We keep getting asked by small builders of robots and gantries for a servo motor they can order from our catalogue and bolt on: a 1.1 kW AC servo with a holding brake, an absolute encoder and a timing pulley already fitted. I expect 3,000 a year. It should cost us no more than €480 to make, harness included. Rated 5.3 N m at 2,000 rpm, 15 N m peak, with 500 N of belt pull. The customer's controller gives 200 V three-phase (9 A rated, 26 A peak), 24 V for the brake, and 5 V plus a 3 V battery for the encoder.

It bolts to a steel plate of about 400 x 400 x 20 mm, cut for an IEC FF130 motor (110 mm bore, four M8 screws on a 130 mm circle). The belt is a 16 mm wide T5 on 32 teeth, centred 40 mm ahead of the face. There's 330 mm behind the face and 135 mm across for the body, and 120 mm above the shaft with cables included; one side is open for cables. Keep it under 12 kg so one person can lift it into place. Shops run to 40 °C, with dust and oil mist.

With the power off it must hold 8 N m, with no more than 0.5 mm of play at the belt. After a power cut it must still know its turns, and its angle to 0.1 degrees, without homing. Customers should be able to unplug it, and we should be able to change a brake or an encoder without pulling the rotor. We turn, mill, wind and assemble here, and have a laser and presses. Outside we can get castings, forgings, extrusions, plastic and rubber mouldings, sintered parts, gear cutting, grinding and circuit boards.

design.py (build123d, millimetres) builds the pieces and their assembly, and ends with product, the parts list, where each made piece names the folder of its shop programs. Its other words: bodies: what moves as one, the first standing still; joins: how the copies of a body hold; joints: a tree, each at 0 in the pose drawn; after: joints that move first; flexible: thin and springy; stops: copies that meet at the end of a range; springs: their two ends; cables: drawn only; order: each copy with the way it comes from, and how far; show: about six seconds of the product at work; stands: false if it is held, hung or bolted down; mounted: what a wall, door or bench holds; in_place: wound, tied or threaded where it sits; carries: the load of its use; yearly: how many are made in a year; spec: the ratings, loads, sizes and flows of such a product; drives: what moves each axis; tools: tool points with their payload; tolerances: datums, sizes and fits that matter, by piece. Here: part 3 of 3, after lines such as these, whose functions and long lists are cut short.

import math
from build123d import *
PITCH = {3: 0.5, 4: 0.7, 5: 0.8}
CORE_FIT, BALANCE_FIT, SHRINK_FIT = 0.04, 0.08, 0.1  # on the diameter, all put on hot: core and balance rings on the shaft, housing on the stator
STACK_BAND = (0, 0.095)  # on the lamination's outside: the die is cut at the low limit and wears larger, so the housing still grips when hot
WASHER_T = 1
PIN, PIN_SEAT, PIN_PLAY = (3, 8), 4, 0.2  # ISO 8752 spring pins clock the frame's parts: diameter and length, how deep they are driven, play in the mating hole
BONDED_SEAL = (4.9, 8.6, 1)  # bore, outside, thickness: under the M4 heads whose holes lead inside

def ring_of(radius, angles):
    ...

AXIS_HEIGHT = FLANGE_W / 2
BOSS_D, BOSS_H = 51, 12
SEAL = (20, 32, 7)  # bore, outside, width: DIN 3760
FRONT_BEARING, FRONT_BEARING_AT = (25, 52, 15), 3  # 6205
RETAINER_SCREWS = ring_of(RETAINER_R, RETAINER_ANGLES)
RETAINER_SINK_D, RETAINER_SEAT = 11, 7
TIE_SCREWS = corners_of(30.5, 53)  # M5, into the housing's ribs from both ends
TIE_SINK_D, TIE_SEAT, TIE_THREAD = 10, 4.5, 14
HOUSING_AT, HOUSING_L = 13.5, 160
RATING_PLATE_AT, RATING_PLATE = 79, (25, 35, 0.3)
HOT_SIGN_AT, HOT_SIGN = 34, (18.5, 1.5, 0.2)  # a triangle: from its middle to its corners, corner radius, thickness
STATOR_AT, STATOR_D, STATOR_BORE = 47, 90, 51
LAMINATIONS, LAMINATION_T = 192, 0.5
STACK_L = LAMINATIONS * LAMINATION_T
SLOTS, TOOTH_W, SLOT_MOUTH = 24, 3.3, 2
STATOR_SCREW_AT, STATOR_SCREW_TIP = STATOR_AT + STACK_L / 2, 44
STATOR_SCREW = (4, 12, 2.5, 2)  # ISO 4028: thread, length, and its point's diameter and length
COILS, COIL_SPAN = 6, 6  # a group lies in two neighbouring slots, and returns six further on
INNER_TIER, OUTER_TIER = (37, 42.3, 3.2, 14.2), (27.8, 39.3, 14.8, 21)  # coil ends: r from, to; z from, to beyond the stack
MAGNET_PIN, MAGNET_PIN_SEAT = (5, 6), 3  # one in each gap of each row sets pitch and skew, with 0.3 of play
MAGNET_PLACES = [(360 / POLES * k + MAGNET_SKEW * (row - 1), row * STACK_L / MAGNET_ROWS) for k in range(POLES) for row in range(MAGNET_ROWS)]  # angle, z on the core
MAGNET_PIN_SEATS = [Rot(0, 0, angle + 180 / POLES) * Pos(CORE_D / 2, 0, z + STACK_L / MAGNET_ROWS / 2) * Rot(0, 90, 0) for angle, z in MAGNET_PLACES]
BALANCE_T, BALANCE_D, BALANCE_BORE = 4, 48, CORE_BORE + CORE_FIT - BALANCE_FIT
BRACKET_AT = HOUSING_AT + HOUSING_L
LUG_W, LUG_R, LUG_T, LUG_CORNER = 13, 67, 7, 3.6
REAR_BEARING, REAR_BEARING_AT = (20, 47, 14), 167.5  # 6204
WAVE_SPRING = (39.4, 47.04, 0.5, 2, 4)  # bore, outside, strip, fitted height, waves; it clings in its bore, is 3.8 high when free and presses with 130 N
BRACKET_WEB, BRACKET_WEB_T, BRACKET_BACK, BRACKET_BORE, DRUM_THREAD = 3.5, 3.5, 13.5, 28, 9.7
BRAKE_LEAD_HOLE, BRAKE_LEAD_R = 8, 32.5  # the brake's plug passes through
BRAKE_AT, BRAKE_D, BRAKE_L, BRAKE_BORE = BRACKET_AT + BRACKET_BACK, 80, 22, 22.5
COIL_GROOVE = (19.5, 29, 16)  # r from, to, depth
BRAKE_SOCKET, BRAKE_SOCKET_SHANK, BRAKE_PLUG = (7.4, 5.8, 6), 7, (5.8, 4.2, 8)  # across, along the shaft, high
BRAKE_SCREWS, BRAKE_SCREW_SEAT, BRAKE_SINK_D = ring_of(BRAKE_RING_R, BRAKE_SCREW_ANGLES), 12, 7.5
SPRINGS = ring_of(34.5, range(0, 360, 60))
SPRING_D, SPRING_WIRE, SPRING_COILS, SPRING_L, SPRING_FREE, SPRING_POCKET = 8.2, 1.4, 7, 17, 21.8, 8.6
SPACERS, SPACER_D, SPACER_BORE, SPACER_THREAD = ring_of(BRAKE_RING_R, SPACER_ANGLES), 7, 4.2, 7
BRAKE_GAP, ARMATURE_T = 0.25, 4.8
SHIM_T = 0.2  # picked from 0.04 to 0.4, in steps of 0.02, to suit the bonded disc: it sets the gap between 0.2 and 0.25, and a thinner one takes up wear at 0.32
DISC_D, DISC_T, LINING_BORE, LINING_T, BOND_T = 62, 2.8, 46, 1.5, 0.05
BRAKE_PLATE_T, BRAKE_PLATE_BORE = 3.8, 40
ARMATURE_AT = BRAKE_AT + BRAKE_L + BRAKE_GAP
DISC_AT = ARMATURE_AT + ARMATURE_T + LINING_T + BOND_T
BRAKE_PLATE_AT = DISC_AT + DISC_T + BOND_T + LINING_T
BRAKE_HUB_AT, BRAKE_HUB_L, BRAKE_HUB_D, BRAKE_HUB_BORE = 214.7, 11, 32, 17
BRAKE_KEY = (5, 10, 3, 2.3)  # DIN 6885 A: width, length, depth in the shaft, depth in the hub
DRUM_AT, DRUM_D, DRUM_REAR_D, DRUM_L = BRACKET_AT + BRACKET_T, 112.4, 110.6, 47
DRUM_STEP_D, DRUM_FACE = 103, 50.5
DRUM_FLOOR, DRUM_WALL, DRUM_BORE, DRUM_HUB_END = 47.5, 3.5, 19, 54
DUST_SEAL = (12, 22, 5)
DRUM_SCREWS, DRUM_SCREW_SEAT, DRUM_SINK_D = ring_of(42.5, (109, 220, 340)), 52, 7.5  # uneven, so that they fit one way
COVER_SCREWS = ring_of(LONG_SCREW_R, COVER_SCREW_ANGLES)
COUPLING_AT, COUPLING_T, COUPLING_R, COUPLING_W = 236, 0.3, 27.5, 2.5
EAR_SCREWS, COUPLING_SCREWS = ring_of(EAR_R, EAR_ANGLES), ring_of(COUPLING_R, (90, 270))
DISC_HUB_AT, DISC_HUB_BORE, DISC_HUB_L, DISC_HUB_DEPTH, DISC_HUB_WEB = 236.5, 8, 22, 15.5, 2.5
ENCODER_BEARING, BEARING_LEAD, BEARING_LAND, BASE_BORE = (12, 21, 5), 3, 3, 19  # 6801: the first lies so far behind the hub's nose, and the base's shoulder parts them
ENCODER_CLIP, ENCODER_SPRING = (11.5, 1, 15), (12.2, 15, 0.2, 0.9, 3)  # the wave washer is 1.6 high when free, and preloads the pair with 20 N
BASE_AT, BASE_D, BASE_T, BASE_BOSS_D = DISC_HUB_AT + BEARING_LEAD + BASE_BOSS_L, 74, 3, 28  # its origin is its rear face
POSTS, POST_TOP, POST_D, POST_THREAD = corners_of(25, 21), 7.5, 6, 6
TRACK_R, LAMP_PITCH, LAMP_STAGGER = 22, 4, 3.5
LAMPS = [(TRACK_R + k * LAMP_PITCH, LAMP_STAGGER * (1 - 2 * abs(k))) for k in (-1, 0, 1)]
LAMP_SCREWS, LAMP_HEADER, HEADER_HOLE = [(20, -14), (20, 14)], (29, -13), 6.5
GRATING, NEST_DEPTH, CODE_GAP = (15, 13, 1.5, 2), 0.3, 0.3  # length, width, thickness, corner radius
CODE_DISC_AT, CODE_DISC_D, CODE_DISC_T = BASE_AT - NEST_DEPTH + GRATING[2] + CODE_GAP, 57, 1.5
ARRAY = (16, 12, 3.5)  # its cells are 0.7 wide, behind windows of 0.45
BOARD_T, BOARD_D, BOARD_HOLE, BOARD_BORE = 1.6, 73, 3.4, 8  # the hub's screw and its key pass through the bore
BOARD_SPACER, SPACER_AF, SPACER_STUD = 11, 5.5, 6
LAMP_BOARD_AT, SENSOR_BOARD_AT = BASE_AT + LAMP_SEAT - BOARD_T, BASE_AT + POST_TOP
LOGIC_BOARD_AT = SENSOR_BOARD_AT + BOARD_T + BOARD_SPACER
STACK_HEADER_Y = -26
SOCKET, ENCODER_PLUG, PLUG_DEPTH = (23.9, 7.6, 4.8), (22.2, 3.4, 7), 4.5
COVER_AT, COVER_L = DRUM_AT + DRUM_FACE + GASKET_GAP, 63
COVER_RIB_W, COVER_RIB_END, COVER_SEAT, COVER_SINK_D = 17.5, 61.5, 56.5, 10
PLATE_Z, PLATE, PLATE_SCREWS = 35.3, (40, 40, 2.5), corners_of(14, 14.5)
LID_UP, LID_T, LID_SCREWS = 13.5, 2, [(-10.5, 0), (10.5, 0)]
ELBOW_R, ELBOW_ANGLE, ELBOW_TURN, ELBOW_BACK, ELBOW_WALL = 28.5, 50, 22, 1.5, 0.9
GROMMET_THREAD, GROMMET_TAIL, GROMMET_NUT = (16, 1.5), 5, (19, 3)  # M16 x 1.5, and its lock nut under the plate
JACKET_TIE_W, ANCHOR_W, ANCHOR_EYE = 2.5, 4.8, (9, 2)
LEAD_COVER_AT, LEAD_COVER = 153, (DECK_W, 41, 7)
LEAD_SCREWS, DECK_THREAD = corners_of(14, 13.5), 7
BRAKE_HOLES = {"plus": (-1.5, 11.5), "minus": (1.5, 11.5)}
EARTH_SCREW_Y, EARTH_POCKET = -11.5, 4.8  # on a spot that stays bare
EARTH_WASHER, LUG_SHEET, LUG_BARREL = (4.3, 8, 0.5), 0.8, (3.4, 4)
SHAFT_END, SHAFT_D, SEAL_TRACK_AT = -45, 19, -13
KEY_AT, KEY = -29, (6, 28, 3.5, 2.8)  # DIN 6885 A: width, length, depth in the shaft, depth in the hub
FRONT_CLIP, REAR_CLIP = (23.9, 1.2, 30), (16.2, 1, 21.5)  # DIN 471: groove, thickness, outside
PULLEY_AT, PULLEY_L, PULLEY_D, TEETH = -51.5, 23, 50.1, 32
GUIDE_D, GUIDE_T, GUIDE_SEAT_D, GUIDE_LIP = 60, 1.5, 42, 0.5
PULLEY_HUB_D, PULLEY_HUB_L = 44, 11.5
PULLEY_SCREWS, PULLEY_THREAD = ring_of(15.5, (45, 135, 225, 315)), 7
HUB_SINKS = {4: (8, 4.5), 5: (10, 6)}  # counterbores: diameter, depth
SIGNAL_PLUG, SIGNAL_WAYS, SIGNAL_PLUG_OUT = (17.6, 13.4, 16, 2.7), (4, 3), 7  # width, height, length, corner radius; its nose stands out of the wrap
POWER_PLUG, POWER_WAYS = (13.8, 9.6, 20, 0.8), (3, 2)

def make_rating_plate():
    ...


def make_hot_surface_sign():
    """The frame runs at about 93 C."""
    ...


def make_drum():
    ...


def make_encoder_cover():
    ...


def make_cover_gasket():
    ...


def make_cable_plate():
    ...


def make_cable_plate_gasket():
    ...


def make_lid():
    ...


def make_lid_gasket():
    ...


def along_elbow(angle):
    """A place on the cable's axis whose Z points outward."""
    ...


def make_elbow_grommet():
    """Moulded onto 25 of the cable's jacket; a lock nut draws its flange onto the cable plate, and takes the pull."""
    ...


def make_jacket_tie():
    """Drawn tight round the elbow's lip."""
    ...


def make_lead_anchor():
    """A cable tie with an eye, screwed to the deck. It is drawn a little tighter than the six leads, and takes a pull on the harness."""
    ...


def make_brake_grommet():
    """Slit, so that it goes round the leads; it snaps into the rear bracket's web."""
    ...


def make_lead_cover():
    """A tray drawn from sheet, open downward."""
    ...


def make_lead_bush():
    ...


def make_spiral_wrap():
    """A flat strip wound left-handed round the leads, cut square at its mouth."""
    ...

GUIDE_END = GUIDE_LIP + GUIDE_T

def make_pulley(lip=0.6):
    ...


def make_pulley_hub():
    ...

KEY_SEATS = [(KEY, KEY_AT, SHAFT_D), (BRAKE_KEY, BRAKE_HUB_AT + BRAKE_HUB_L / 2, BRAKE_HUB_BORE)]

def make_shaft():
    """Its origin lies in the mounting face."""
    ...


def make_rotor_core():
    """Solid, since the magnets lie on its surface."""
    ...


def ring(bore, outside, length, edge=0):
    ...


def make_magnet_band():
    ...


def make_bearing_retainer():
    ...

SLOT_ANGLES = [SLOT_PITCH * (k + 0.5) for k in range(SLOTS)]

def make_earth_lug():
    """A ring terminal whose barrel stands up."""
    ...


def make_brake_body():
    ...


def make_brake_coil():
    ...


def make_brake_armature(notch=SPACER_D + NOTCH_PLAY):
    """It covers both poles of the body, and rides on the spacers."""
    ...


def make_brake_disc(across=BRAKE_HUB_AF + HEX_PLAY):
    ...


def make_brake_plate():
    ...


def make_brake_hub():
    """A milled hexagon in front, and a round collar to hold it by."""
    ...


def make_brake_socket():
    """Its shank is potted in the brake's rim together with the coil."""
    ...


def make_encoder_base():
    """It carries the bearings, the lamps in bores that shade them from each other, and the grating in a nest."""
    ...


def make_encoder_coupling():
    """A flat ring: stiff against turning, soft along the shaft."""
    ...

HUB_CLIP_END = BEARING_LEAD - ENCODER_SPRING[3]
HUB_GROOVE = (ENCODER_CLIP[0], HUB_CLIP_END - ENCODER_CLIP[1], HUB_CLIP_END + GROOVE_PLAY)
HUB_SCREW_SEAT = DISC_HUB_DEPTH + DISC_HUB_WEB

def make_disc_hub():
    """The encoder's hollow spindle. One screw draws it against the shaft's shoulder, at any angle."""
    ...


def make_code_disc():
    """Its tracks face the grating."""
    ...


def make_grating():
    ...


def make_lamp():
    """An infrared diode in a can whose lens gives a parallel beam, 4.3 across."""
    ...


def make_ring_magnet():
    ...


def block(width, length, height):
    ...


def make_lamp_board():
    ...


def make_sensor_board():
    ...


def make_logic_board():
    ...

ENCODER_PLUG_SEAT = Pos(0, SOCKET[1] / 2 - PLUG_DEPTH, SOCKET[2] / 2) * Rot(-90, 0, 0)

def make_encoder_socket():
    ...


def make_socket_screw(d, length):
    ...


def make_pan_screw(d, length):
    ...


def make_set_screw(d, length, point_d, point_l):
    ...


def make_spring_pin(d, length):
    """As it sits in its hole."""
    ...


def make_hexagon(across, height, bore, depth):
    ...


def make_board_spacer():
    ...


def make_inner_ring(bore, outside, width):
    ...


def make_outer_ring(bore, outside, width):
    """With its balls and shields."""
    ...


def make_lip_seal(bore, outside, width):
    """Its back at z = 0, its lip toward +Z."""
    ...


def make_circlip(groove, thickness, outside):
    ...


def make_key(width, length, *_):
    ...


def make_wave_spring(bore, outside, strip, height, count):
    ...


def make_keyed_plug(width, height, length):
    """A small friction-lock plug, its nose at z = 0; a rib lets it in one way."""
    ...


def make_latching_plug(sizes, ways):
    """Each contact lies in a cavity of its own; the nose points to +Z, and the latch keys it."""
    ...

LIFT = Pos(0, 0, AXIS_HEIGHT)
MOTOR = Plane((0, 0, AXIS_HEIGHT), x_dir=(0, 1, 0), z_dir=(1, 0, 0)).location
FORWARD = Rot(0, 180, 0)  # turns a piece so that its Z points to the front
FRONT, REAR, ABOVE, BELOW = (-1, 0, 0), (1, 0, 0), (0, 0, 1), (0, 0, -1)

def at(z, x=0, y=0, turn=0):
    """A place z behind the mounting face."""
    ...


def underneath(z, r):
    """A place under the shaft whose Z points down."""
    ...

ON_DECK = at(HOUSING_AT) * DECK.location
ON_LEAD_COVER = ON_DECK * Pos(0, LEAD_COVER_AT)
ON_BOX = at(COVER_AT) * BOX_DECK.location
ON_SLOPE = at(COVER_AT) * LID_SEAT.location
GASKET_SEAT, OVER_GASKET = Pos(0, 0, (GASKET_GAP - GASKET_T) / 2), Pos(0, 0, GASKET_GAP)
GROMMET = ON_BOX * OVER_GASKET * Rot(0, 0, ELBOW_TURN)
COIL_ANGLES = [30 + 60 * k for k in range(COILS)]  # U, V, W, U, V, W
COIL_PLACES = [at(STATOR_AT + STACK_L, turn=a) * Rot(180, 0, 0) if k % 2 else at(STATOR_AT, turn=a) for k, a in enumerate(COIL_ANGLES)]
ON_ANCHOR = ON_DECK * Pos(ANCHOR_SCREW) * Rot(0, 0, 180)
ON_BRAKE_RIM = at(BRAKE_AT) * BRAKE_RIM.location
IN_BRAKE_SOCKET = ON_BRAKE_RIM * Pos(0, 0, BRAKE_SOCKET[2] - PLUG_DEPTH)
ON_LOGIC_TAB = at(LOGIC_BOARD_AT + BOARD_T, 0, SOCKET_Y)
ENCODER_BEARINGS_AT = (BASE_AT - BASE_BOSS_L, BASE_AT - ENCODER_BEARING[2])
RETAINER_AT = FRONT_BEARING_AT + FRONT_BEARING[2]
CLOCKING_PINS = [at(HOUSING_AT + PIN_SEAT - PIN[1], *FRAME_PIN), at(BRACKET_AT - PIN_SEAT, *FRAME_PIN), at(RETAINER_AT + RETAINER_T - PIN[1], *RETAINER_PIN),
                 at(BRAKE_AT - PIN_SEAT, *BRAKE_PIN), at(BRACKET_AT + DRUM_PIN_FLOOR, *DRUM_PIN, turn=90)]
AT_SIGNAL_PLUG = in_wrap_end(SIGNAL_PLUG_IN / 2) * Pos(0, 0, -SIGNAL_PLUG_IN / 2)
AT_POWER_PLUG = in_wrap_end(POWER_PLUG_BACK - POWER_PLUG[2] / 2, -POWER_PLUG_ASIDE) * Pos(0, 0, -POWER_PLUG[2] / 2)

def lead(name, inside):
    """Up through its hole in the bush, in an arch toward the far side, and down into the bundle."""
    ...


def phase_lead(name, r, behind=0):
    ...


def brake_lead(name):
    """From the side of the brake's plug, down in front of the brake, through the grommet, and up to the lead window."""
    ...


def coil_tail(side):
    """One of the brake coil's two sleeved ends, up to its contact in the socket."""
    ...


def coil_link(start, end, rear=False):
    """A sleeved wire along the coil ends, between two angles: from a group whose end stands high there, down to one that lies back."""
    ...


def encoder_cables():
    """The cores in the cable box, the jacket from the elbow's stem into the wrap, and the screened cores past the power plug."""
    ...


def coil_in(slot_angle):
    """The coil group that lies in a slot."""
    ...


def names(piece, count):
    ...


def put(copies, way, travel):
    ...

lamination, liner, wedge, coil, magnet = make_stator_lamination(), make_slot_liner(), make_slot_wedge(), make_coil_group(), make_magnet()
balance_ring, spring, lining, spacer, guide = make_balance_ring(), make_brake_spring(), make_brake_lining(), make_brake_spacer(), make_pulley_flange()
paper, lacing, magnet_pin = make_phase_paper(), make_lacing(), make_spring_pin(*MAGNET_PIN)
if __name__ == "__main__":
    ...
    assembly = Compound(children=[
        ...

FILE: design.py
        at(BRACKET_AT + BRACKET_WEB, 0, BRAKE_LEAD_R) * make_brake_grommet(),  # Brake grommet-1
        at(DRUM_AT) * make_drum(),  # Drum-1
        ON_DECK * Pos(0, RATING_PLATE_AT) * make_rating_plate(),  # Rating plate-1
        ON_DECK * Pos(0, HOT_SIGN_AT) * make_hot_surface_sign(),  # Hot surface sign-1
        *[at(TIE_SEAT, *p) * FORWARD * make_pan_screw(5, 20) for p in TIE_SCREWS],  # Flange screw
        *[at(BRACKET_AT + LUG_T, *p) * ring(5.3, 10, WASHER_T) for p in TIE_SCREWS],  # Bracket washer
        *[at(BRACKET_AT + LUG_T + WASHER_T, *p) * make_socket_screw(5, 20) for p in TIE_SCREWS],  # Bracket screw
        *[at(DRUM_AT + DRUM_SCREW_SEAT, *p) * make_socket_screw(4, 55) for p in DRUM_SCREWS],  # Drum screw
        at(DRUM_AT + DRUM_HUB_END) * FORWARD * make_lip_seal(*DUST_SEAL),  # Dust seal-1
        *[place * make_spring_pin(*PIN) for place in CLOCKING_PINS],  # Clocking pin
        *[at(STATOR_AT + k * LAMINATION_T) * lamination for k in range(LAMINATIONS)],  # Stator lamination
        *[at(STATOR_AT, turn=a) * liner for a in SLOT_ANGLES],  # Slot liner
        *[at(STATOR_AT, turn=a) * wedge for a in SLOT_ANGLES],  # Slot wedge
        *[place * coil for place in COIL_PLACES],  # Coil group
        *[place * paper for place in COIL_PLACES],  # Phase paper
        *[place * lacing for place in (at(STATOR_AT) * FORWARD, at(STATOR_AT + STACK_L))],  # Lacing
        underneath(STATOR_SCREW_AT, STATOR_SCREW_TIP + STATOR_SCREW[1]) * make_set_screw(*STATOR_SCREW),  # Stator screw-1
        at(0) * make_shaft(),  # Shaft-1
        at(STATOR_AT) * make_rotor_core(),  # Rotor core-1
        *[at(STATOR_AT) * seat * Pos(0, 0, -MAGNET_PIN_SEAT) * magnet_pin for seat in MAGNET_PIN_SEATS],  # Magnet pin
        *[at(STATOR_AT + z, turn=a) * magnet for a, z in MAGNET_PLACES],  # Magnet
        at(STATOR_AT) * make_magnet_band(),  # Magnet band-1
        *[at(z) * balance_ring for z in (STATOR_AT - BALANCE_T, STATOR_AT + STACK_L)],  # Balance ring
        at(FRONT_BEARING_AT) * make_inner_ring(*FRONT_BEARING),  # Front bearing inner-1
        at(FRONT_BEARING_AT) * make_outer_ring(*FRONT_BEARING),  # Front bearing outer-1
        at(FRONT_BEARING_AT - FRONT_CLIP[1]) * make_circlip(*FRONT_CLIP),  # Front circlip-1
        at(RETAINER_AT) * make_bearing_retainer(),  # Bearing retainer-1

        *[at(RETAINER_SEAT, *p) * FORWARD * ring(*BONDED_SEAL) for p in RETAINER_SCREWS],  # Retainer screw seal
        *[at(RETAINER_SEAT - BONDED_SEAL[2], *p) * FORWARD * make_pan_screw(4, 16) for p in RETAINER_SCREWS],  # Retainer screw
        at(-BOSS_H) * make_lip_seal(*SEAL),  # Shaft seal-1
        at(REAR_BEARING_AT) * make_inner_ring(*REAR_BEARING),  # Rear bearing inner-1
        at(REAR_BEARING_AT) * make_outer_ring(*REAR_BEARING),  # Rear bearing outer-1
        at(REAR_BEARING_AT + REAR_BEARING[2]) * make_wave_spring(*WAVE_SPRING),  # Wave spring-1
        at(BRAKE_AT) * make_brake_body(),  # Brake body-1
        at(BRAKE_AT + BRAKE_L - COIL_GROOVE[2]) * make_brake_coil(),  # Brake coil-1
        ON_BRAKE_RIM * make_brake_socket(),  # Brake socket-1
        IN_BRAKE_SOCKET * make_keyed_plug(*BRAKE_PLUG),  # Brake plug-1
        *[at(BRAKE_AT + BRAKE_SCREW_SEAT, *p) * make_socket_screw(4, 20) for p in BRAKE_SCREWS],  # Brake body screw
        *[at(ARMATURE_AT - SPRING_L, *p) * spring for p in SPRINGS],  # Brake spring
        at(ARMATURE_AT) * make_brake_armature(),  # Brake armature-1
        underneath(KEY_SEATS[1][1], BRAKE_HUB_BORE / 2 - BRAKE_KEY[2]) * make_key(*BRAKE_KEY),  # Brake key-1
        at(BRAKE_HUB_AT) * make_brake_hub(),  # Brake hub-1
        at(BRAKE_HUB_AT + BRAKE_HUB_L) * make_circlip(*REAR_CLIP),  # Rear circlip-1
        at(DISC_AT) * make_brake_disc(),  # Brake disc-1
        *[at(z) * lining for z in (DISC_AT - BOND_T - LINING_T, DISC_AT + DISC_T + BOND_T)],  # Brake lining
        *[at(BRAKE_AT + BRAKE_L, *p) * spacer for p in SPACERS],  # Brake spacer
        *[at(BRAKE_PLATE_AT - SHIM_T, *p) * ring(SPACER_BORE, SPACER_D, SHIM_T) for p in SPACERS],  # Brake shim
        at(BRAKE_PLATE_AT) * make_brake_plate(),  # Brake plate-1
        *[at(BRAKE_PLATE_AT + BRAKE_PLATE_T, *p) * make_socket_screw(4, 20) for p in SPACERS],  # Brake plate screw
        at(BASE_AT) * make_encoder_base(),  # Encoder base-1
        at(ENCODER_BEARINGS_AT[0]) * make_inner_ring(*ENCODER_BEARING),  # Encoder bearing inner-1
        at(ENCODER_BEARINGS_AT[0]) * make_outer_ring(*ENCODER_BEARING),  # Encoder bearing outer-1
        at(ENCODER_BEARINGS_AT[1]) * make_inner_ring(*ENCODER_BEARING),  # Encoder bearing inner-2
        at(ENCODER_BEARINGS_AT[1]) * make_outer_ring(*ENCODER_BEARING),  # Encoder bearing outer-2
        at(DISC_HUB_AT) * make_disc_hub(),  # Disc hub-1
        at(DISC_HUB_AT + HUB_CLIP_END) * make_wave_spring(*ENCODER_SPRING),  # Encoder spring-1
        at(DISC_HUB_AT + HUB_GROOVE[1]) * make_circlip(*ENCODER_CLIP),  # Encoder circlip-1
        at(DISC_HUB_AT + HUB_SCREW_SEAT) * make_socket_screw(4, 12),  # Encoder screw-1
        at(COUPLING_AT) * make_encoder_coupling(),  # Encoder coupling-1
        *[at(COUPLING_AT, *p) * FORWARD * make_pan_screw(3, 6) for p in COUPLING_SCREWS],  # Base screw
        *[at(COUPLING_AT + COUPLING_T, *p) * make_socket_screw(3, 6) for p in EAR_SCREWS],  # Ear screw
        at(LAMP_BOARD_AT) * make_lamp_board(),  # Lamp board-1
        *[at(LAMP_BOARD_AT + BOARD_T, *p) * make_lamp() for p in LAMPS],  # Lamp
        *[at(LAMP_BOARD_AT, *p) * FORWARD * make_pan_screw(3, 6) for p in LAMP_SCREWS],  # Lamp screw
        at(LAMP_BOARD_AT + BOARD_T, *LAMP_HEADER) * block(2.5, 5, SENSOR_BOARD_AT - LAMP_BOARD_AT - BOARD_T),  # Lamp header-1
        at(BASE_AT - NEST_DEPTH, TRACK_R) * make_grating(),  # Grating-1
        at(CODE_DISC_AT) * make_code_disc(),  # Code disc-1
        at(CODE_DISC_AT + CODE_DISC_T) * make_ring_magnet(),  # Ring magnet-1
        at(SENSOR_BOARD_AT - ARRAY[2], TRACK_R) * block(*ARRAY),  # Photodiode array-1
        at(SENSOR_BOARD_AT) * make_sensor_board(),  # Sensor board-1
        at(SENSOR_BOARD_AT + BOARD_T, 0, STACK_HEADER_Y) * block(25.4, 5, BOARD_SPACER),  # Stacking header-1
        *[at(SENSOR_BOARD_AT + BOARD_T, *p) * make_board_spacer() for p in POSTS],  # Board spacer
        at(LOGIC_BOARD_AT) * make_logic_board(),  # Logic board-1
        *[at(LOGIC_BOARD_AT + BOARD_T, *p) * make_pan_screw(3, 6) for p in POSTS],  # Board screw
        ON_LOGIC_TAB * make_encoder_socket(),  # Encoder connector-1
        ON_LOGIC_TAB * ENCODER_PLUG_SEAT * make_keyed_plug(*ENCODER_PLUG),  # Encoder plug-1
        at(DRUM_AT + DRUM_FACE) * GASKET_SEAT * make_cover_gasket(),  # Cover gasket-1
        at(COVER_AT) * make_encoder_cover(),  # Encoder cover-1
        *[at(COVER_AT + COVER_SEAT, *p) * ring(*BONDED_SEAL) for p in COVER_SCREWS],  # Cover screw seal
        *[at(COVER_AT + COVER_SEAT + BONDED_SEAL[2], *p) * make_socket_screw(4, 60) for p in COVER_SCREWS],  # Cover screw
        ON_BOX * GASKET_SEAT * make_cable_plate_gasket(),  # Cable plate gasket-1
        ON_BOX * OVER_GASKET * make_cable_plate(),  # Cable plate-1
        GROMMET * make_elbow_grommet(),  # Elbow grommet-1
        GROMMET * Pos(0, 0, -GROMMET_NUT[1]) * make_hexagon(*GROMMET_NUT, GROMMET_THREAD[0], GROMMET_NUT[1]),  # Grommet nut-1
        GROMMET * along_elbow(ELBOW_ANGLE - 5) * make_jacket_tie(),  # Jacket tie-1
        *[ON_BOX * OVER_GASKET * Pos(*p, PLATE[2]) * make_pan_screw(3, 8) for p in PLATE_SCREWS],  # Cable plate screw
        ON_SLOPE * GASKET_SEAT * make_lid_gasket(),  # Lid gasket-1
        ON_SLOPE * OVER_GASKET * make_lid(),  # Lid-1
        *[ON_SLOPE * OVER_GASKET * Pos(*p, LID_T) * make_pan_screw(3, 8) for p in LID_SCREWS],  # Lid screw
        ON_LEAD_COVER * Pos(0, EARTH_SCREW_Y) * ring(*EARTH_WASHER),  # Earth washer-1
        ON_LEAD_COVER * Pos(0, EARTH_SCREW_Y, EARTH_WASHER[2]) * make_earth_lug(),  # Earth lug-1
        ON_LEAD_COVER * Pos(0, EARTH_SCREW_Y, EARTH_WASHER[2] + LUG_SHEET) * make_pan_screw(4, 8),  # Earth screw-1
        ON_LEAD_COVER * make_lead_bush(),  # Lead bush-1
        ON_LEAD_COVER * make_lead_cover(),  # Lead cover-1
        *[ON_LEAD_COVER * Pos(*p, LEAD_COVER[2]) * make_pan_screw(3, 12) for p in LEAD_SCREWS],  # Lead cover screw
        ON_ANCHOR * make_lead_anchor(),  # Lead anchor-1
        ON_ANCHOR * Pos(0, 0, ANCHOR_EYE[1]) * make_pan_screw(4, 8),  # Anchor screw-1
        underneath(KEY_AT, SHAFT_D / 2 - KEY[2]) * make_key(*KEY),  # Shaft key-1
        at(PULLEY_AT) * make_pulley(),  # Pulley-1
        *[at(PULLEY_AT + z) * guide for z in (GUIDE_LIP, PULLEY_L - GUIDE_END)],  # Pulley flange
        at(PULLEY_AT - PULLEY_HUB_L) * make_pulley_hub(),  # Pulley hub-1
        *[at(PULLEY_AT - PULLEY_HUB_L + HUB_SINKS[4][1], *p) * FORWARD * make_socket_screw(4, 12) for p in PULLEY_SCREWS],  # Hub screw
        at(PULLEY_AT - PULLEY_HUB_L + HUB_SINKS[5][1]) * FORWARD * make_socket_screw(5, 20),  # Shaft end screw-1
        LIFT * make_spiral_wrap(),  # Spiral wrap-1
        AT_POWER_PLUG * make_latching_plug(POWER_PLUG, POWER_WAYS),  # Harness plug-1
        AT_SIGNAL_PLUG * make_latching_plug(SIGNAL_PLUG, SIGNAL_WAYS),  # Signal plug-1
    ])

GREY = "#cfd0cc paint"
OFF_SLOPE = tuple(Plane(ON_SLOPE).z_dir)
STACK = names("Stator lamination", LAMINATIONS)
ON_AXIS = [0, 0, AXIS_HEIGHT]
BELT_AT = [PULLEY_AT + PULLEY_L / 2, 0, AXIS_HEIGHT]
MAGNETS, MAGNET_PINS = names("Magnet", len(MAGNET_PLACES)), names("Magnet pin", len(MAGNET_PLACES))


def made(name, material, finish, **more):
    return {name: {"folder": name.lower().replace(" ", "_"), "material": material, "finish": finish, **more}}


def thread(male, d, pitch, start, end):
    return {"male": male, "d": d, "pitch": pitch, "from": [0, 0, start], "to": [0, 0, end]}


product = {
    "name": "AC servo motor, 1.1 kW, with brake, absolute encoder and timing pulley",
    "yearly": 3000,
    "pieces": {
        **made("Housing", "aluminium 6063-T6", GREY),
        **made("Front flange", "aluminium A356", GREY),
        **made("Rear bracket", "aluminium A380", GREY),
        **made("Drum", "aluminium A380", GREY),
        **made("Encoder cover", "aluminium A356", GREY),
        **made("Rating plate", "aluminium 1050-H14", "#e4e6ee paint"),
        **made("Stator lamination", "electrical steel M400-50A", "steel"),
        **made("Shaft", "steel C45", "steel"),
        **made("Rotor core", "steel C45", "steel"),
        **made("Balance ring", "aluminium 6061-T6", "aluminium"),
        **made("Bearing retainer", "mild steel S235", "zinc steel"),
        **made("Brake body", "mild steel S235", "zinc steel"),
        **made("Brake spring", "spring steel", "blackened steel"),
        **made("Brake armature", "mild steel S235", "zinc steel"),
        **made("Brake hub", "steel C45", "blackened steel"),
        **made("Brake disc", "steel C45", "blackened steel"),
        **made("Brake spacer", "free-cutting steel 11SMnPb30", "zinc steel"),
        **made("Brake plate", "mild steel S235", "zinc steel"),
        **made("Encoder base", "aluminium A380", "aluminium"),
        **made("Disc hub", "stainless steel 303", "stainless steel"),
        **made("Encoder coupling", "stainless spring steel 301", "stainless steel"),
        **made("Lamp board", "FR4", "green plastic"),
        **made("Sensor board", "FR4", "green plastic"),
        **made("Logic board", "FR4", "green plastic"),
        **made("Cover gasket", "rubber NBR", "dark grey rubber"),
        **made("Cable plate gasket", "rubber NBR", "dark grey rubber"),
        **made("Lid gasket", "rubber NBR", "dark grey rubber"),
        **made("Cable plate", "steel DC01", GREY),
        **made("Lid", "steel DC01", GREY),
        **made("Lead cover", "steel DC01", GREY),
        **made("Lead bush", "rubber NBR", "light grey rubber"),
        **made("Pulley", "steel C45", "blackened steel", set=True),
        **made("Pulley flange", "steel DC01", "blackened steel"),
        **made("Pulley hub", "stainless steel 303", "stainless steel"),
        "Slot liner": {"bought": "slot liner, polyester fleece-film-fleece (DMD) 0.25, class F", "material": "PET", "finish": "white plastic", "grams": 0.8},
        "Slot wedge": {"bought": "slot wedge, glass-phenolic laminate, class F", "material": "phenolic laminate", "finish": "#b9a05a plastic", "grams": 0.8},
        "Coil group": {"bought": "enamelled copper winding wire 2 x 0.8, class F, 2 x 17 turns, 200 V 9 A", "material": "copper", "finish": "copper", "grams": 105},
        "Phase paper": {"bought": "phase separator, polyester fleece-film-fleece (DMD) 0.25, class F", "material": "PET", "finish": "white plastic", "grams": 0.4, "flexible": True},
        "Lacing": {"bought": "polyester lacing tape for coil ends, class F", "material": "PET", "finish": "white plastic", "grams": 0.7},
        "Magnet pin": {"bought": "spring pin ISO 8752 5 x 6, stainless A2, not magnetic", "material": "stainless steel 304", "finish": "stainless steel"},
        "Clocking pin": {"bought": "spring pin ISO 8752 3 x 8", "material": "spring steel", "finish": "blackened steel"},
        "Magnet": {"bought": "samarium-cobalt arc magnet R21 x 3.5 x 32, Sm2Co17 grade 32, Br 1.13 T", "material": "magnet", "finish": "dark grey paint", "grams": 28},
        "Magnet band": {"bought": "resin-impregnated glass banding tape 0.2 x 20", "material": "glass fibre", "finish": "#d8c98f plastic", "grams": 11},
        "Front bearing inner": {"bought": "BEARING 6205"},
        "Front bearing outer": {"bought": "BEARING 6205"},
        "Rear bearing inner": {"bought": "BEARING 6204"},
        "Rear bearing outer": {"bought": "BEARING 6204"},
        "Encoder bearing inner": {"bought": "BEARING 6801"},
        "Encoder bearing outer": {"bought": "BEARING 6801"},
        "Encoder circlip": {"bought": "circlip DIN 471 12 x 1", "material": "spring steel", "finish": "blackened steel", "flexible": True},
        "Encoder spring": {"bought": "bearing preload wave washer 12.2 x 15 x 0.2, 20 N at 0.9", "material": "spring steel", "finish": "steel", "flexible": True},
        "Front circlip": {"bought": "circlip DIN 471 25 x 1.2", "material": "spring steel", "finish": "blackened steel", "flexible": True},
        "Rear circlip": {"bought": "circlip DIN 471 17 x 1", "material": "spring steel", "finish": "blackened steel", "flexible": True},
        "Wave spring": {"bought": "bearing preload wave spring for a 47 bore, 39.4 x 47 x 0.5, 130 N at 2", "material": "spring steel", "finish": "steel", "flexible": True},
        "Shaft seal": {"bought": "radial shaft seal DIN 3760 20 x 32 x 7", "material": "rubber NBR", "finish": "black rubber"},
        "Dust seal": {"bought": "radial shaft seal 12 x 22 x 5", "material": "rubber NBR", "finish": "black rubber"},
        "Shaft key": {"bought": "parallel key DIN 6885 A 6 x 6 x 28", "material": "steel C45", "finish": "steel"},
        "Brake key": {"bought": "parallel key DIN 6885 A 5 x 5 x 10", "material": "steel C45", "finish": "steel"},
        "Brake coil": {"bought": "brake magnet coil 24 V 19 W, on its bobbin", "material": "copper", "finish": "copper", "grams": 112},
        "Brake lining": {"bought": "resin-bonded friction ring 62 x 46 x 1.5, ground", "material": "phenolic laminate", "finish": "#5a4632 plastic", "grams": 4},
        "Brake shim": {"bought": "shim ring 4.2 x 7 x 0.2, from a graded set", "material": "stainless spring steel 301", "finish": "stainless steel"},
        "Brake socket": {"bought": "2-way keyed socket 24 V 2 A, for potting, 125 C", "finish": "white plastic", "grams": 0.4},
        "Brake plug": {"bought": "2-way keyed friction-lock plug 24 V 2 A, side entry, 125 C", "finish": "white plastic", "grams": 0.3},
        "Code disc": {"bought": "chrome-on-glass code disc 57 x 14.2 x 1.5, 12 Gray tracks, 3 clear tracks and a centring ring", "material": "glass", "finish": "clear", "grams": 9},
        "Grating": {"bought": "chrome-on-glass fixed grating 15 x 13 x 1.5, 15 windows and two setting marks", "material": "glass", "finish": "clear", "grams": 0.7},
        "Photodiode array": {"bought": "photodiode array, 15 elements, 5 V, 125 C", "finish": "black plastic", "grams": 1.5},
        "Lamp": {"bought": "collimated infrared emitter for encoders, TO-18, 850 nm, 1.5 V 20 mA, 125 C", "finish": "tin", "grams": 0.3},
        "Ring magnet": {"bought": "ring magnet 20 x 14 x 3, two poles across its diameter, anisotropic ferrite Y25", "material": "magnet", "finish": "dark grey paint", "grams": 2.4},
        "Lamp header": {"bought": "board-stacking header and socket 1 x 2, 2.54 pitch, 14.3 high", "finish": "black plastic", "grams": 0.4},
        "Stacking header": {"bought": "board-stacking header and socket 2 x 10, 2.54 pitch, 11 high", "finish": "black plastic", "grams": 3},
        "Encoder connector": {"bought": "11-way keyed side-entry socket, 2.0 pitch, 105 C", "finish": "white plastic", "grams": 1},
        "Encoder plug": {"bought": "11-way keyed friction-lock plug, 2.0 pitch, 105 C", "finish": "white plastic", "grams": 0.7},
        "Board spacer": {"bought": "hexagon standoff M3 x 11, male and female", "material": "brass C360", "finish": "brass",
                         "threads": [thread(True, 3, PITCH[3], 0, -SPACER_STUD), thread(False, 3, PITCH[3], BOARD_SPACER, BOARD_SPACER - SPACER_STUD)]},
        "Elbow grommet": {"bought": "elbow cable gland M16 x 1.5, moulded on a screened 9.5 cable", "material": "PVC", "finish": "light grey plastic",
                          "threads": [thread(True, *GROMMET_THREAD, PLATE[2], -GROMMET_TAIL)]},
        "Grommet nut": {"bought": "gland lock nut M16 x 1.5", "material": "brass C360", "finish": "nickel", "threads": [thread(False, *GROMMET_THREAD, 0, GROMMET_NUT[1])]},
        "Jacket tie": {"bought": "cable tie 2.5 wide, 80 N", "material": "PA6", "finish": GREY, "flexible": True},
        "Lead anchor": {"bought": "cable tie 4.8 wide with an eye for M4, 220 N", "material": "PA6", "finish": GREY, "flexible": True},
        "Brake grommet": {"bought": "grommet 6 x 8 for a 3.5 wall", "material": "rubber NBR", "finish": "black rubber"},
        "Earth lug": {"bought": "earth ring terminal M4, 2 mm2, angled", "material": "copper", "finish": "tin"},
        "Earth washer": {"bought": "serrated lock washer DIN 6798 A 4.3", "material": "spring steel", "finish": "zinc steel"},
        "Spiral wrap": {"bought": "spiral cable wrap 19, polyethylene", "material": "LDPE", "finish": "#dcdcd8 plastic", "flexible": True},
        "Harness plug": {"bought": "latching 6-way power plug, 4.2 pitch, fully isolated contacts, 600 V 13 A", "finish": "white plastic", "grams": 4},
        "Signal plug": {"bought": "latching 12-way signal plug, 4.2 pitch, with a contact for the screen", "finish": "white plastic", "grams": 5},
        "Hot surface sign": {"bought": "self-adhesive warning sign ISO 7010 W017, hot surface, 30 wide, polyester, 125 C", "material": "PET", "finish": "#f5c400 plastic"},
        **{name: {"bought": "bonded seal M4, 4.9 x 8.6 x 1, steel with a nitrile lip", "material": "steel DC01", "finish": finish}
           for name, finish in (("Retainer screw seal", "zinc steel"), ("Cover screw seal", GREY))},
        "Stator screw": {"bought": "dog-point set screw ISO 4028 M4 x 12", "material": "alloy steel 42CrMo4", "finish": "blackened steel",
                         "threads": [thread(True, STATOR_SCREW[0], PITCH[4], 0, STATOR_SCREW[3] - STATOR_SCREW[1])]},
        "Flange screw": {"bought": "ISO7045 M5x20"},
        "Bracket washer": {"bought": "ISO7089 M5", "finish": GREY},
        "Bracket screw": {"bought": "ISO4762 M5x20", "finish": GREY},
        "Drum screw": {"bought": "ISO4762 M4x55"},
        "Retainer screw": {"bought": "ISO7045 M4x16", "finish": "brass"},
        "Brake body screw": {"bought": "ISO4762 M4x20"},
        "Brake plate screw": {"bought": "ISO4762 M4x20"},
        "Encoder screw": {"bought": "ISO4762 M4x12 A4-70", "material": "stainless steel 316", "finish": "stainless steel"},  # not magnetic, so that it leads none of the brake's stray flux to the turn counter
        "Base screw": {"bought": "ISO7045 M3x6"},
        "Ear screw": {"bought": "ISO4762 M3x6"},
        "Lamp screw": {"bought": "ISO7045 M3x6"},
        "Board screw": {"bought": "ISO7045 M3x6"},
        "Cover screw": {"bought": "ISO4762 M4x60", "finish": GREY},
        "Cable plate screw": {"bought": "ISO7045 M3x8", "finish": GREY},
        "Lid screw": {"bought": "ISO7045 M3x8", "finish": GREY},
        "Earth screw": {"bought": "ISO7045 M4x8"},
        "Lead cover screw": {"bought": "ISO7045 M3x12", "finish": GREY},
        "Anchor screw": {"bought": "ISO7045 M4x8", "finish": GREY},
        "Hub screw": {"bought": "ISO4762 M4x12"},
        "Shaft end screw": {"bought": "ISO4762 M5x20"},
    },
    "bodies": {
        "frame": ["Housing-1"],
        # The lined disc turns with the rotor, and also slides a tenth along its hub when the brake lifts
        "rotor": ["Shaft-1", "Rotor core-1", *MAGNET_PINS, *MAGNETS, "Magnet band-1", *names("Balance ring", 2), "Front bearing inner-1", "Rear bearing inner-1",
                  "Front circlip-1", "Rear circlip-1", "Brake key-1", "Brake hub-1", "Brake disc-1", *names("Brake lining", 2),
                  "Disc hub-1", "Encoder screw-1", *names("Encoder bearing inner", 2), "Encoder spring-1", "Encoder circlip-1", "Code disc-1", "Ring magnet-1",
                  "Shaft key-1", "Pulley-1", *names("Pulley flange", 2), "Pulley hub-1", *names("Hub screw", 4), "Shaft end screw-1"],
        "armature": ["Brake armature-1"],
    },
    "joins": [
        *[[a, b, "weld"] for a, b in zip(STACK, STACK[1:])],  # TIG seams along three notches
        *[[STACK[k], "Housing-1", "press"] for k in (0, LAMINATIONS // 2, -1)],
        *[[f"Slot liner-{k + 1}", other, "glue"] for k, a in enumerate(SLOT_ANGLES) for other in (f"Coil group-{coil_in(a) + 1}", f"Slot wedge-{k + 1}")],  # impregnating varnish
        *[[piece, STACK[0], "glue"] for piece in names("Slot liner", SLOTS)],  # the varnish bonds each liner to every lamination
        *[[paper_name, coil_name, "glue"] for paper_name, coil_name in zip(names("Phase paper", COILS), names("Coil group", COILS))],
        *[[piece, "Coil group-1", "tie"] for piece in names("Lacing", 2)],  # each goes round all six groups
        ["Spiral wrap-1", "Signal plug-1", "clamp"],  # the wrap grips the leads along its whole length, and they carry it and the plugs
        *[[pin, host, "press"] for pin, host in zip(names("Clocking pin", len(CLOCKING_PINS)), ("Housing-1", "Housing-1", "Bearing retainer-1", "Rear bracket-1", "Rear bracket-1"))],
        ["Bearing retainer-1", "Front bearing outer-1", "press"],
        ["Rotor core-1", "Shaft-1", "press"],
        *[[piece, "Shaft-1", "press"] for piece in names("Balance ring", 2) + ["Front bearing inner-1", "Rear bearing inner-1"]],
        *[[piece, "Rotor core-1", "press"] for piece in MAGNET_PINS],
        *[[piece, "Rotor core-1", "glue"] for piece in MAGNETS],
        *[["Magnet band-1", piece, "glue"] for piece in MAGNETS],
        ["Shaft seal-1", "Front flange-1", "press"],
        ["Dust seal-1", "Drum-1", "press"],
        *[[piece, "Brake body-1", "glue"] for piece in ("Brake coil-1", "Brake socket-1")],
        ["Brake plug-1", "Brake socket-1", "press"],
        *[[piece, "Brake disc-1", "glue"] for piece in names("Brake lining", 2)],
        *[[piece, "Encoder base-1", "glue"] for piece in names("Encoder bearing outer", 2)],  # retaining compound for 150 C, cured under preload before grating and disc are centred
        ["Encoder bearing inner-2", "Disc hub-1", "press"],
        ["Code disc-1", "Disc hub-1", "glue"],
        ["Ring magnet-1", "Disc hub-1", "glue"],
        ["Grating-1", "Encoder base-1", "glue"],
        *[[piece, "Lamp board-1", "solder"] for piece in names("Lamp", len(LAMPS))],
        ["Photodiode array-1", "Sensor board-1", "solder"],
        ["Lamp header-1", "Lamp board-1", "solder"],  # its socket is soldered to the sensor board
        ["Stacking header-1", "Sensor board-1", "solder"],  # its socket is soldered to the logic board
        ["Encoder connector-1", "Logic board-1", "solder"],
        ["Encoder plug-1", "Encoder connector-1", "press"],
        ["Jacket tie-1", "Elbow grommet-1", "clamp"],
        ["Brake grommet-1", "Rear bracket-1", "snap"],
        ["Rating plate-1", "Housing-1", "glue"],
        ["Hot surface sign-1", "Housing-1", "glue"],
        *[["Pulley-1", piece, "stake"] for piece in names("Pulley flange", 2)],
    ],
    "joints": [
        {"name": "shaft", "type": "hinge", "on": "frame", "moves": "rotor", "at": ON_AXIS, "axis": REAR, "after": {"brake": BRAKE_GAP}},
        {"name": "brake", "type": "slide", "on": "frame", "moves": "armature", "at": [ARMATURE_AT, 0, AXIS_HEIGHT], "axis": FRONT, "range": [0, BRAKE_GAP]},  # the brake coil pulls it
    ],
    "stops": [{"joint": "brake", "at": 0, "between": ["Brake armature-1", "Brake lining-1"]}, {"joint": "brake", "at": BRAKE_GAP, "between": ["Brake armature-1", "Brake body-1"]}],
    "springs": [{"copy": name, "from": ["frame", tuple(at(ARMATURE_AT - SPRING_L, *p).position)], "to": ["armature", tuple(at(ARMATURE_AT, *p).position)]}
                for name, p in zip(names("Brake spring", len(SPRINGS)), SPRINGS)],
    "drives": [
        # The rating holds on a steel plate of 400 x 400 x 20 at 40 C: 180 W of loss then warm the frame to about 93 C
        {"joint": "shaft", "by": ["Coil group-1", "Magnet-1"], "rated": 5.3, "peak": 15, "speed": 12000, "brake": True},  # 0.59 N m/A x 9 A at 2,000 rpm: 1,110 W
    ],
    "tools": [{"on": "Pulley-1", "at": BELT_AT, "payload_kg": 0}],
    "carries": [{"on": ["Pulley-1"], "newtons": 500}],  # the belt's pull
    # Supplies, all from the controller's cabinet, which also holds the fuses, the drive with its overload trip, the brake relay with its varistor, and the stop circuit:
    #   200 V three-phase, 9 A rated and 26 A peak for 3 s: drive -> power plug -> leads U, V, W (2 mm2) -> two coil groups a phase -> star point; earth lead -> lug on the housing
    #   24 V DC, 0.8 A: brake relay -> power plug -> two leads (0.5 mm2) -> brake plug and socket -> brake coil
    #   5 V DC, 0.15 A, and a 3 V battery, 20 uA: signal plug -> encoder cable (five pairs: supply, battery and reset, A, B, Z) -> encoder plug -> logic board -> headers -> sensor board -> lamp board
    #   The encoder cable's screen has a contact in both its plugs, and meets the frame at a post of the logic board; a thermistor there stops the drive at 95 C by opening the A, B and Z lines
    "cables": [
        phase_lead("U", INNER_TIER[1] - 0.5),
        phase_lead("V", OUTER_TIER[1] - 0.5, behind=3.5),
        phase_lead("W", INNER_TIER[1] - 0.5),
        lead("earth", []),
        *[brake_lead(name) for name in BRAKE_HOLES],
        *[coil_tail(side) for side in (-1, 1)],
        *[coil_link(a + 40, a + 170) for a in COIL_ANGLES[::2]],  # the two groups of each phase, in series
        *[coil_link(COIL_ANGLES[4] + way * 100, COIL_ANGLES[4], rear=True) for way in (-1, 1)],  # the star point
        *encoder_cables(),
    ],
    "order": [
        {"put": ["Housing-1"]},
        put("Clocking pin-1", FRONT, 10),
        put("Clocking pin-2", REAR, 10),
        {"group": "stator", "steps": [
            {"put": STACK[:1]},
            *[put(lamination_name, REAR, 5) for lamination_name in STACK[1:]],
            put(names("Slot liner", SLOTS), REAR, STACK_L + 5),
            *[{"put": [name], "in_place": "wound"} for name in names("Coil group", COILS)],
            put(names("Slot wedge", SLOTS), REAR, STACK_L + 25),
            *[{"put": [name], "in_place": "threaded"} for name in names("Phase paper", COILS)],  # tucked in between the coil ends
            {"put": names("Lacing", 2), "in_place": "tied"},  # then the whole is dipped in varnish and baked
        ]},
        put("@stator", REAR, HOUSING_L),
        put("Stator screw-1", BELOW, 15),
        {"group": "rotor", "steps": [
            {"put": ["Shaft-1"]},
            put("Balance ring-1", REAR, 215),
            put("Rotor core-1", REAR, 210),
            *[put(name, Plane(MOTOR * seat).z_dir, 10) for name, seat in zip(MAGNET_PINS, MAGNET_PIN_SEATS)],
            *[put(name, (0, *ring_of(1, [a])[0]), 10) for name, (a, _) in zip(MAGNETS, MAGNET_PLACES)],
            put("Balance ring-2", REAR, 115),
            {"put": ["Magnet band-1"], "in_place": "wound"},
            {"group": "front bearing", "steps": [{"put": ["Bearing retainer-1"]}, put("Clocking pin-3", FRONT, 10), put(["Front bearing inner-1", "Front bearing outer-1"], FRONT, 10)]},
            put("@front bearing", FRONT, 70),
            put("Front circlip-1", FRONT, 50),
            put(["Rear bearing inner-1", "Rear bearing outer-1"], REAR, 90),
            put("Front flange-1", FRONT, 70),
            put(names("Retainer screw seal", 3), FRONT, 15),
            put(names("Retainer screw", 3), FRONT, 25),
        ]},
        put("@rotor", FRONT, 245),
        put(names("Flange screw", 4), FRONT, 30),
        {"group": "bracket", "steps": [
            {"put": ["Rear bracket-1"]},
            put(["Clocking pin-4", "Clocking pin-5"], REAR, 10),
            put("Wave spring-1", FRONT, 20),
            put("Brake grommet-1", REAR, 15),  # round the brake leads, which lie through the lead window and this hole before the bracket goes on
        ]},
        put("@bracket", REAR, 90),
        put(names("Bracket washer", 4), REAR, 10),
        put(names("Bracket screw", 4), REAR, 25),
        put("Brake key-1", BELOW, 10),
        {"group": "brake", "steps": [
            {"put": ["Brake body-1"]},
            put("Brake coil-1", REAR, 20),
            put("Brake socket-1", ABOVE, 10),
            put(names("Brake spring", len(SPRINGS)), REAR, 20),
            put(names("Brake spacer", 3), REAR, 15),
            put("Brake armature-1", REAR, 15),
            {"group": "friction disc", "steps": [{"put": ["Brake disc-1"]}, put("Brake lining-1", FRONT, 5), put("Brake lining-2", REAR, 5)]},
            put("@friction disc", REAR, 10),
            put(names("Brake shim", 3), REAR, 10),  # picked once the lined disc is measured
            put("Brake plate-1", REAR, 10),
            put(names("Brake plate screw", 3), REAR, 25),
        ]},
        put("@brake", REAR, 70),
        put(names("Brake body screw", 3), REAR, 50),
        put("Brake plug-1", ABOVE, 10),
        put("Brake hub-1", REAR, 40),  # with the coil on, so that the disc can find its hexagon
        put("Rear circlip-1", REAR, 30),
        {"group": "drum", "steps": [{"put": ["Drum-1"]}, put("Dust seal-1", REAR, 10)]},
        put("@drum", REAR, 75),
        put(names("Drum screw", 3), REAR, 60),

        {"group": "encoder", "steps": [
            {"put": ["Encoder base-1"]},
            put(["Encoder bearing inner-1", "Encoder bearing outer-1"], FRONT, 10),
            {"group": "spindle", "steps": [{"put": ["Disc hub-1"]}, put(["Encoder bearing inner-2", "Encoder bearing outer-2"], FRONT, 20)]},
            put("@spindle", REAR, 25),
            put("Encoder spring-1", FRONT, 8),
            put("Encoder circlip-1", FRONT, 8),
            put("Grating-1", REAR, 10),  # its marks are set on the spindle's axis
            put("Code disc-1", REAR, 10),  # its centring ring is set to run true on the unit's own bearings
            put("Ring magnet-1", REAR, 10),  # with its north at the disc's zero
            {"group": "lamps", "steps": [{"put": ["Lamp board-1"]}, put(names("Lamp", len(LAMPS)), REAR, 5), put("Lamp header-1", REAR, 5)]},
            put("@lamps", FRONT, 25),
            put(names("Lamp screw", 2), FRONT, 15),
            put("Encoder coupling-1", FRONT, 5),
            put(names("Base screw", 2), FRONT, 15),
            # The array is soldered in a jig that holds it to the board's screw holes within 0.05
            {"group": "sensors", "steps": [{"put": ["Sensor board-1"]}, put("Photodiode array-1", FRONT, 5), put("Stacking header-1", REAR, 5)]},
            put("@sensors", REAR, 10),  # with the lamps lit, it is shifted in its holes' play until the three clear tracks read highest; the spacers then clamp it
            put(names("Board spacer", 4), REAR, 15),
            {"group": "logic", "steps": [{"put": ["Logic board-1"]}, put("Encoder connector-1", REAR, 5)]},
            put("@logic", REAR, 10),
            put(names("Board screw", 4), REAR, 15),
        ]},
        put("@encoder", REAR, 25),
        put(names("Ear screw", 2), REAR, 45),
        # Phasing: with the brake lifted, direct current from U to V and W holds the rotor on a pole; the spindle is turned to its zero and this screw tightened.
        # The ears' slots trim what is left, so that the code gives the drive the same commutation angle on every motor
        put("Encoder screw-1", REAR, 40),
        put("Cover gasket-1", REAR, 50),
        put("Encoder cover-1", REAR, 50),
        put(names("Cover screw seal", 3), REAR, 10),
        put(names("Cover screw", 3), REAR, 75),
        put("Cable plate gasket-1", ABOVE, 5),
        {"group": "cable exit", "steps": [{"put": ["Cable plate-1"]}, put("Elbow grommet-1", ABOVE, 12), put("Grommet nut-1", BELOW, 8), {"put": ["Jacket tie-1"], "in_place": "tied"}]},
        put("Encoder plug-1", ABOVE, 35),  # through the box's opening, while the plate lies beside it on the cores' slack
        put("@cable exit", ABOVE, 8),
        put(names("Cable plate screw", 4), ABOVE, 20),
        put("Lid gasket-1", OFF_SLOPE, 3),
        put("Lid-1", OFF_SLOPE, 3),
        put(names("Lid screw", 2), OFF_SLOPE, 15),
        put("Earth washer-1", ABOVE, 10),
        put("Earth lug-1", ABOVE, 10),
        put("Earth screw-1", ABOVE, 15),
        put("Lead bush-1", ABOVE, 15),
        put("Lead cover-1", ABOVE, 15),
        put(names("Lead cover screw", 4), ABOVE, 20),
        put("Lead anchor-1", ABOVE, 10),
        put("Anchor screw-1", ABOVE, 15),
        put("Rating plate-1", ABOVE, 5),
        put("Hot surface sign-1", ABOVE, 5),
        put("Shaft seal-1", FRONT, 45),
        put("Shaft key-1", BELOW, 10),
        {"group": "pulley", "steps": [{"put": ["Pulley-1"]}, put("Pulley flange-1", FRONT, 5), put("Pulley flange-2", REAR, 5)]},
        put("@pulley", FRONT, 25),
        put("Pulley hub-1", FRONT, 15),
        put(names("Hub screw", 4), FRONT, 20),
        put("Shaft end screw-1", FRONT, 30),
        put(["Harness plug-1", "Signal plug-1"], (0, -1, 0), 30),
        {"put": ["Spiral wrap-1"], "in_place": "wound"},
    ],
    "show": [
        {"move": {"brake": BRAKE_GAP}, "seconds": 0.4},
        {"move": {"shaft": 720}, "seconds": 2.2},
        {"move": {"shaft": 450}, "seconds": 1},
        {"move": {"shaft": 0}, "seconds": 2},
        {"move": {"brake": 0}, "seconds": 0.4},
    ],
    "tolerances": {
        "Housing": {"features": [{"at": [STATOR_D / 2, 0, STATOR_SCREW_AT - HOUSING_AT], "size": "JS6"}]},
        "Stator lamination": {"features": [{"at": [*ring_of((STATOR_D + SHRINK_FIT) / 2, [45])[0], LAMINATION_T / 2], "size": list(STACK_BAND)}]},
    },
    "stands": False,
    "mounted": ["Front flange-1"],
    "spec": {
        "grams": 10000,
        "volts": 200,
        "watts": 1100,
        "mates": [["Front flange-1", "PCD 130"]],
        "loads": [{"joint": "shaft", "newton_metres": 15}],
    },
}
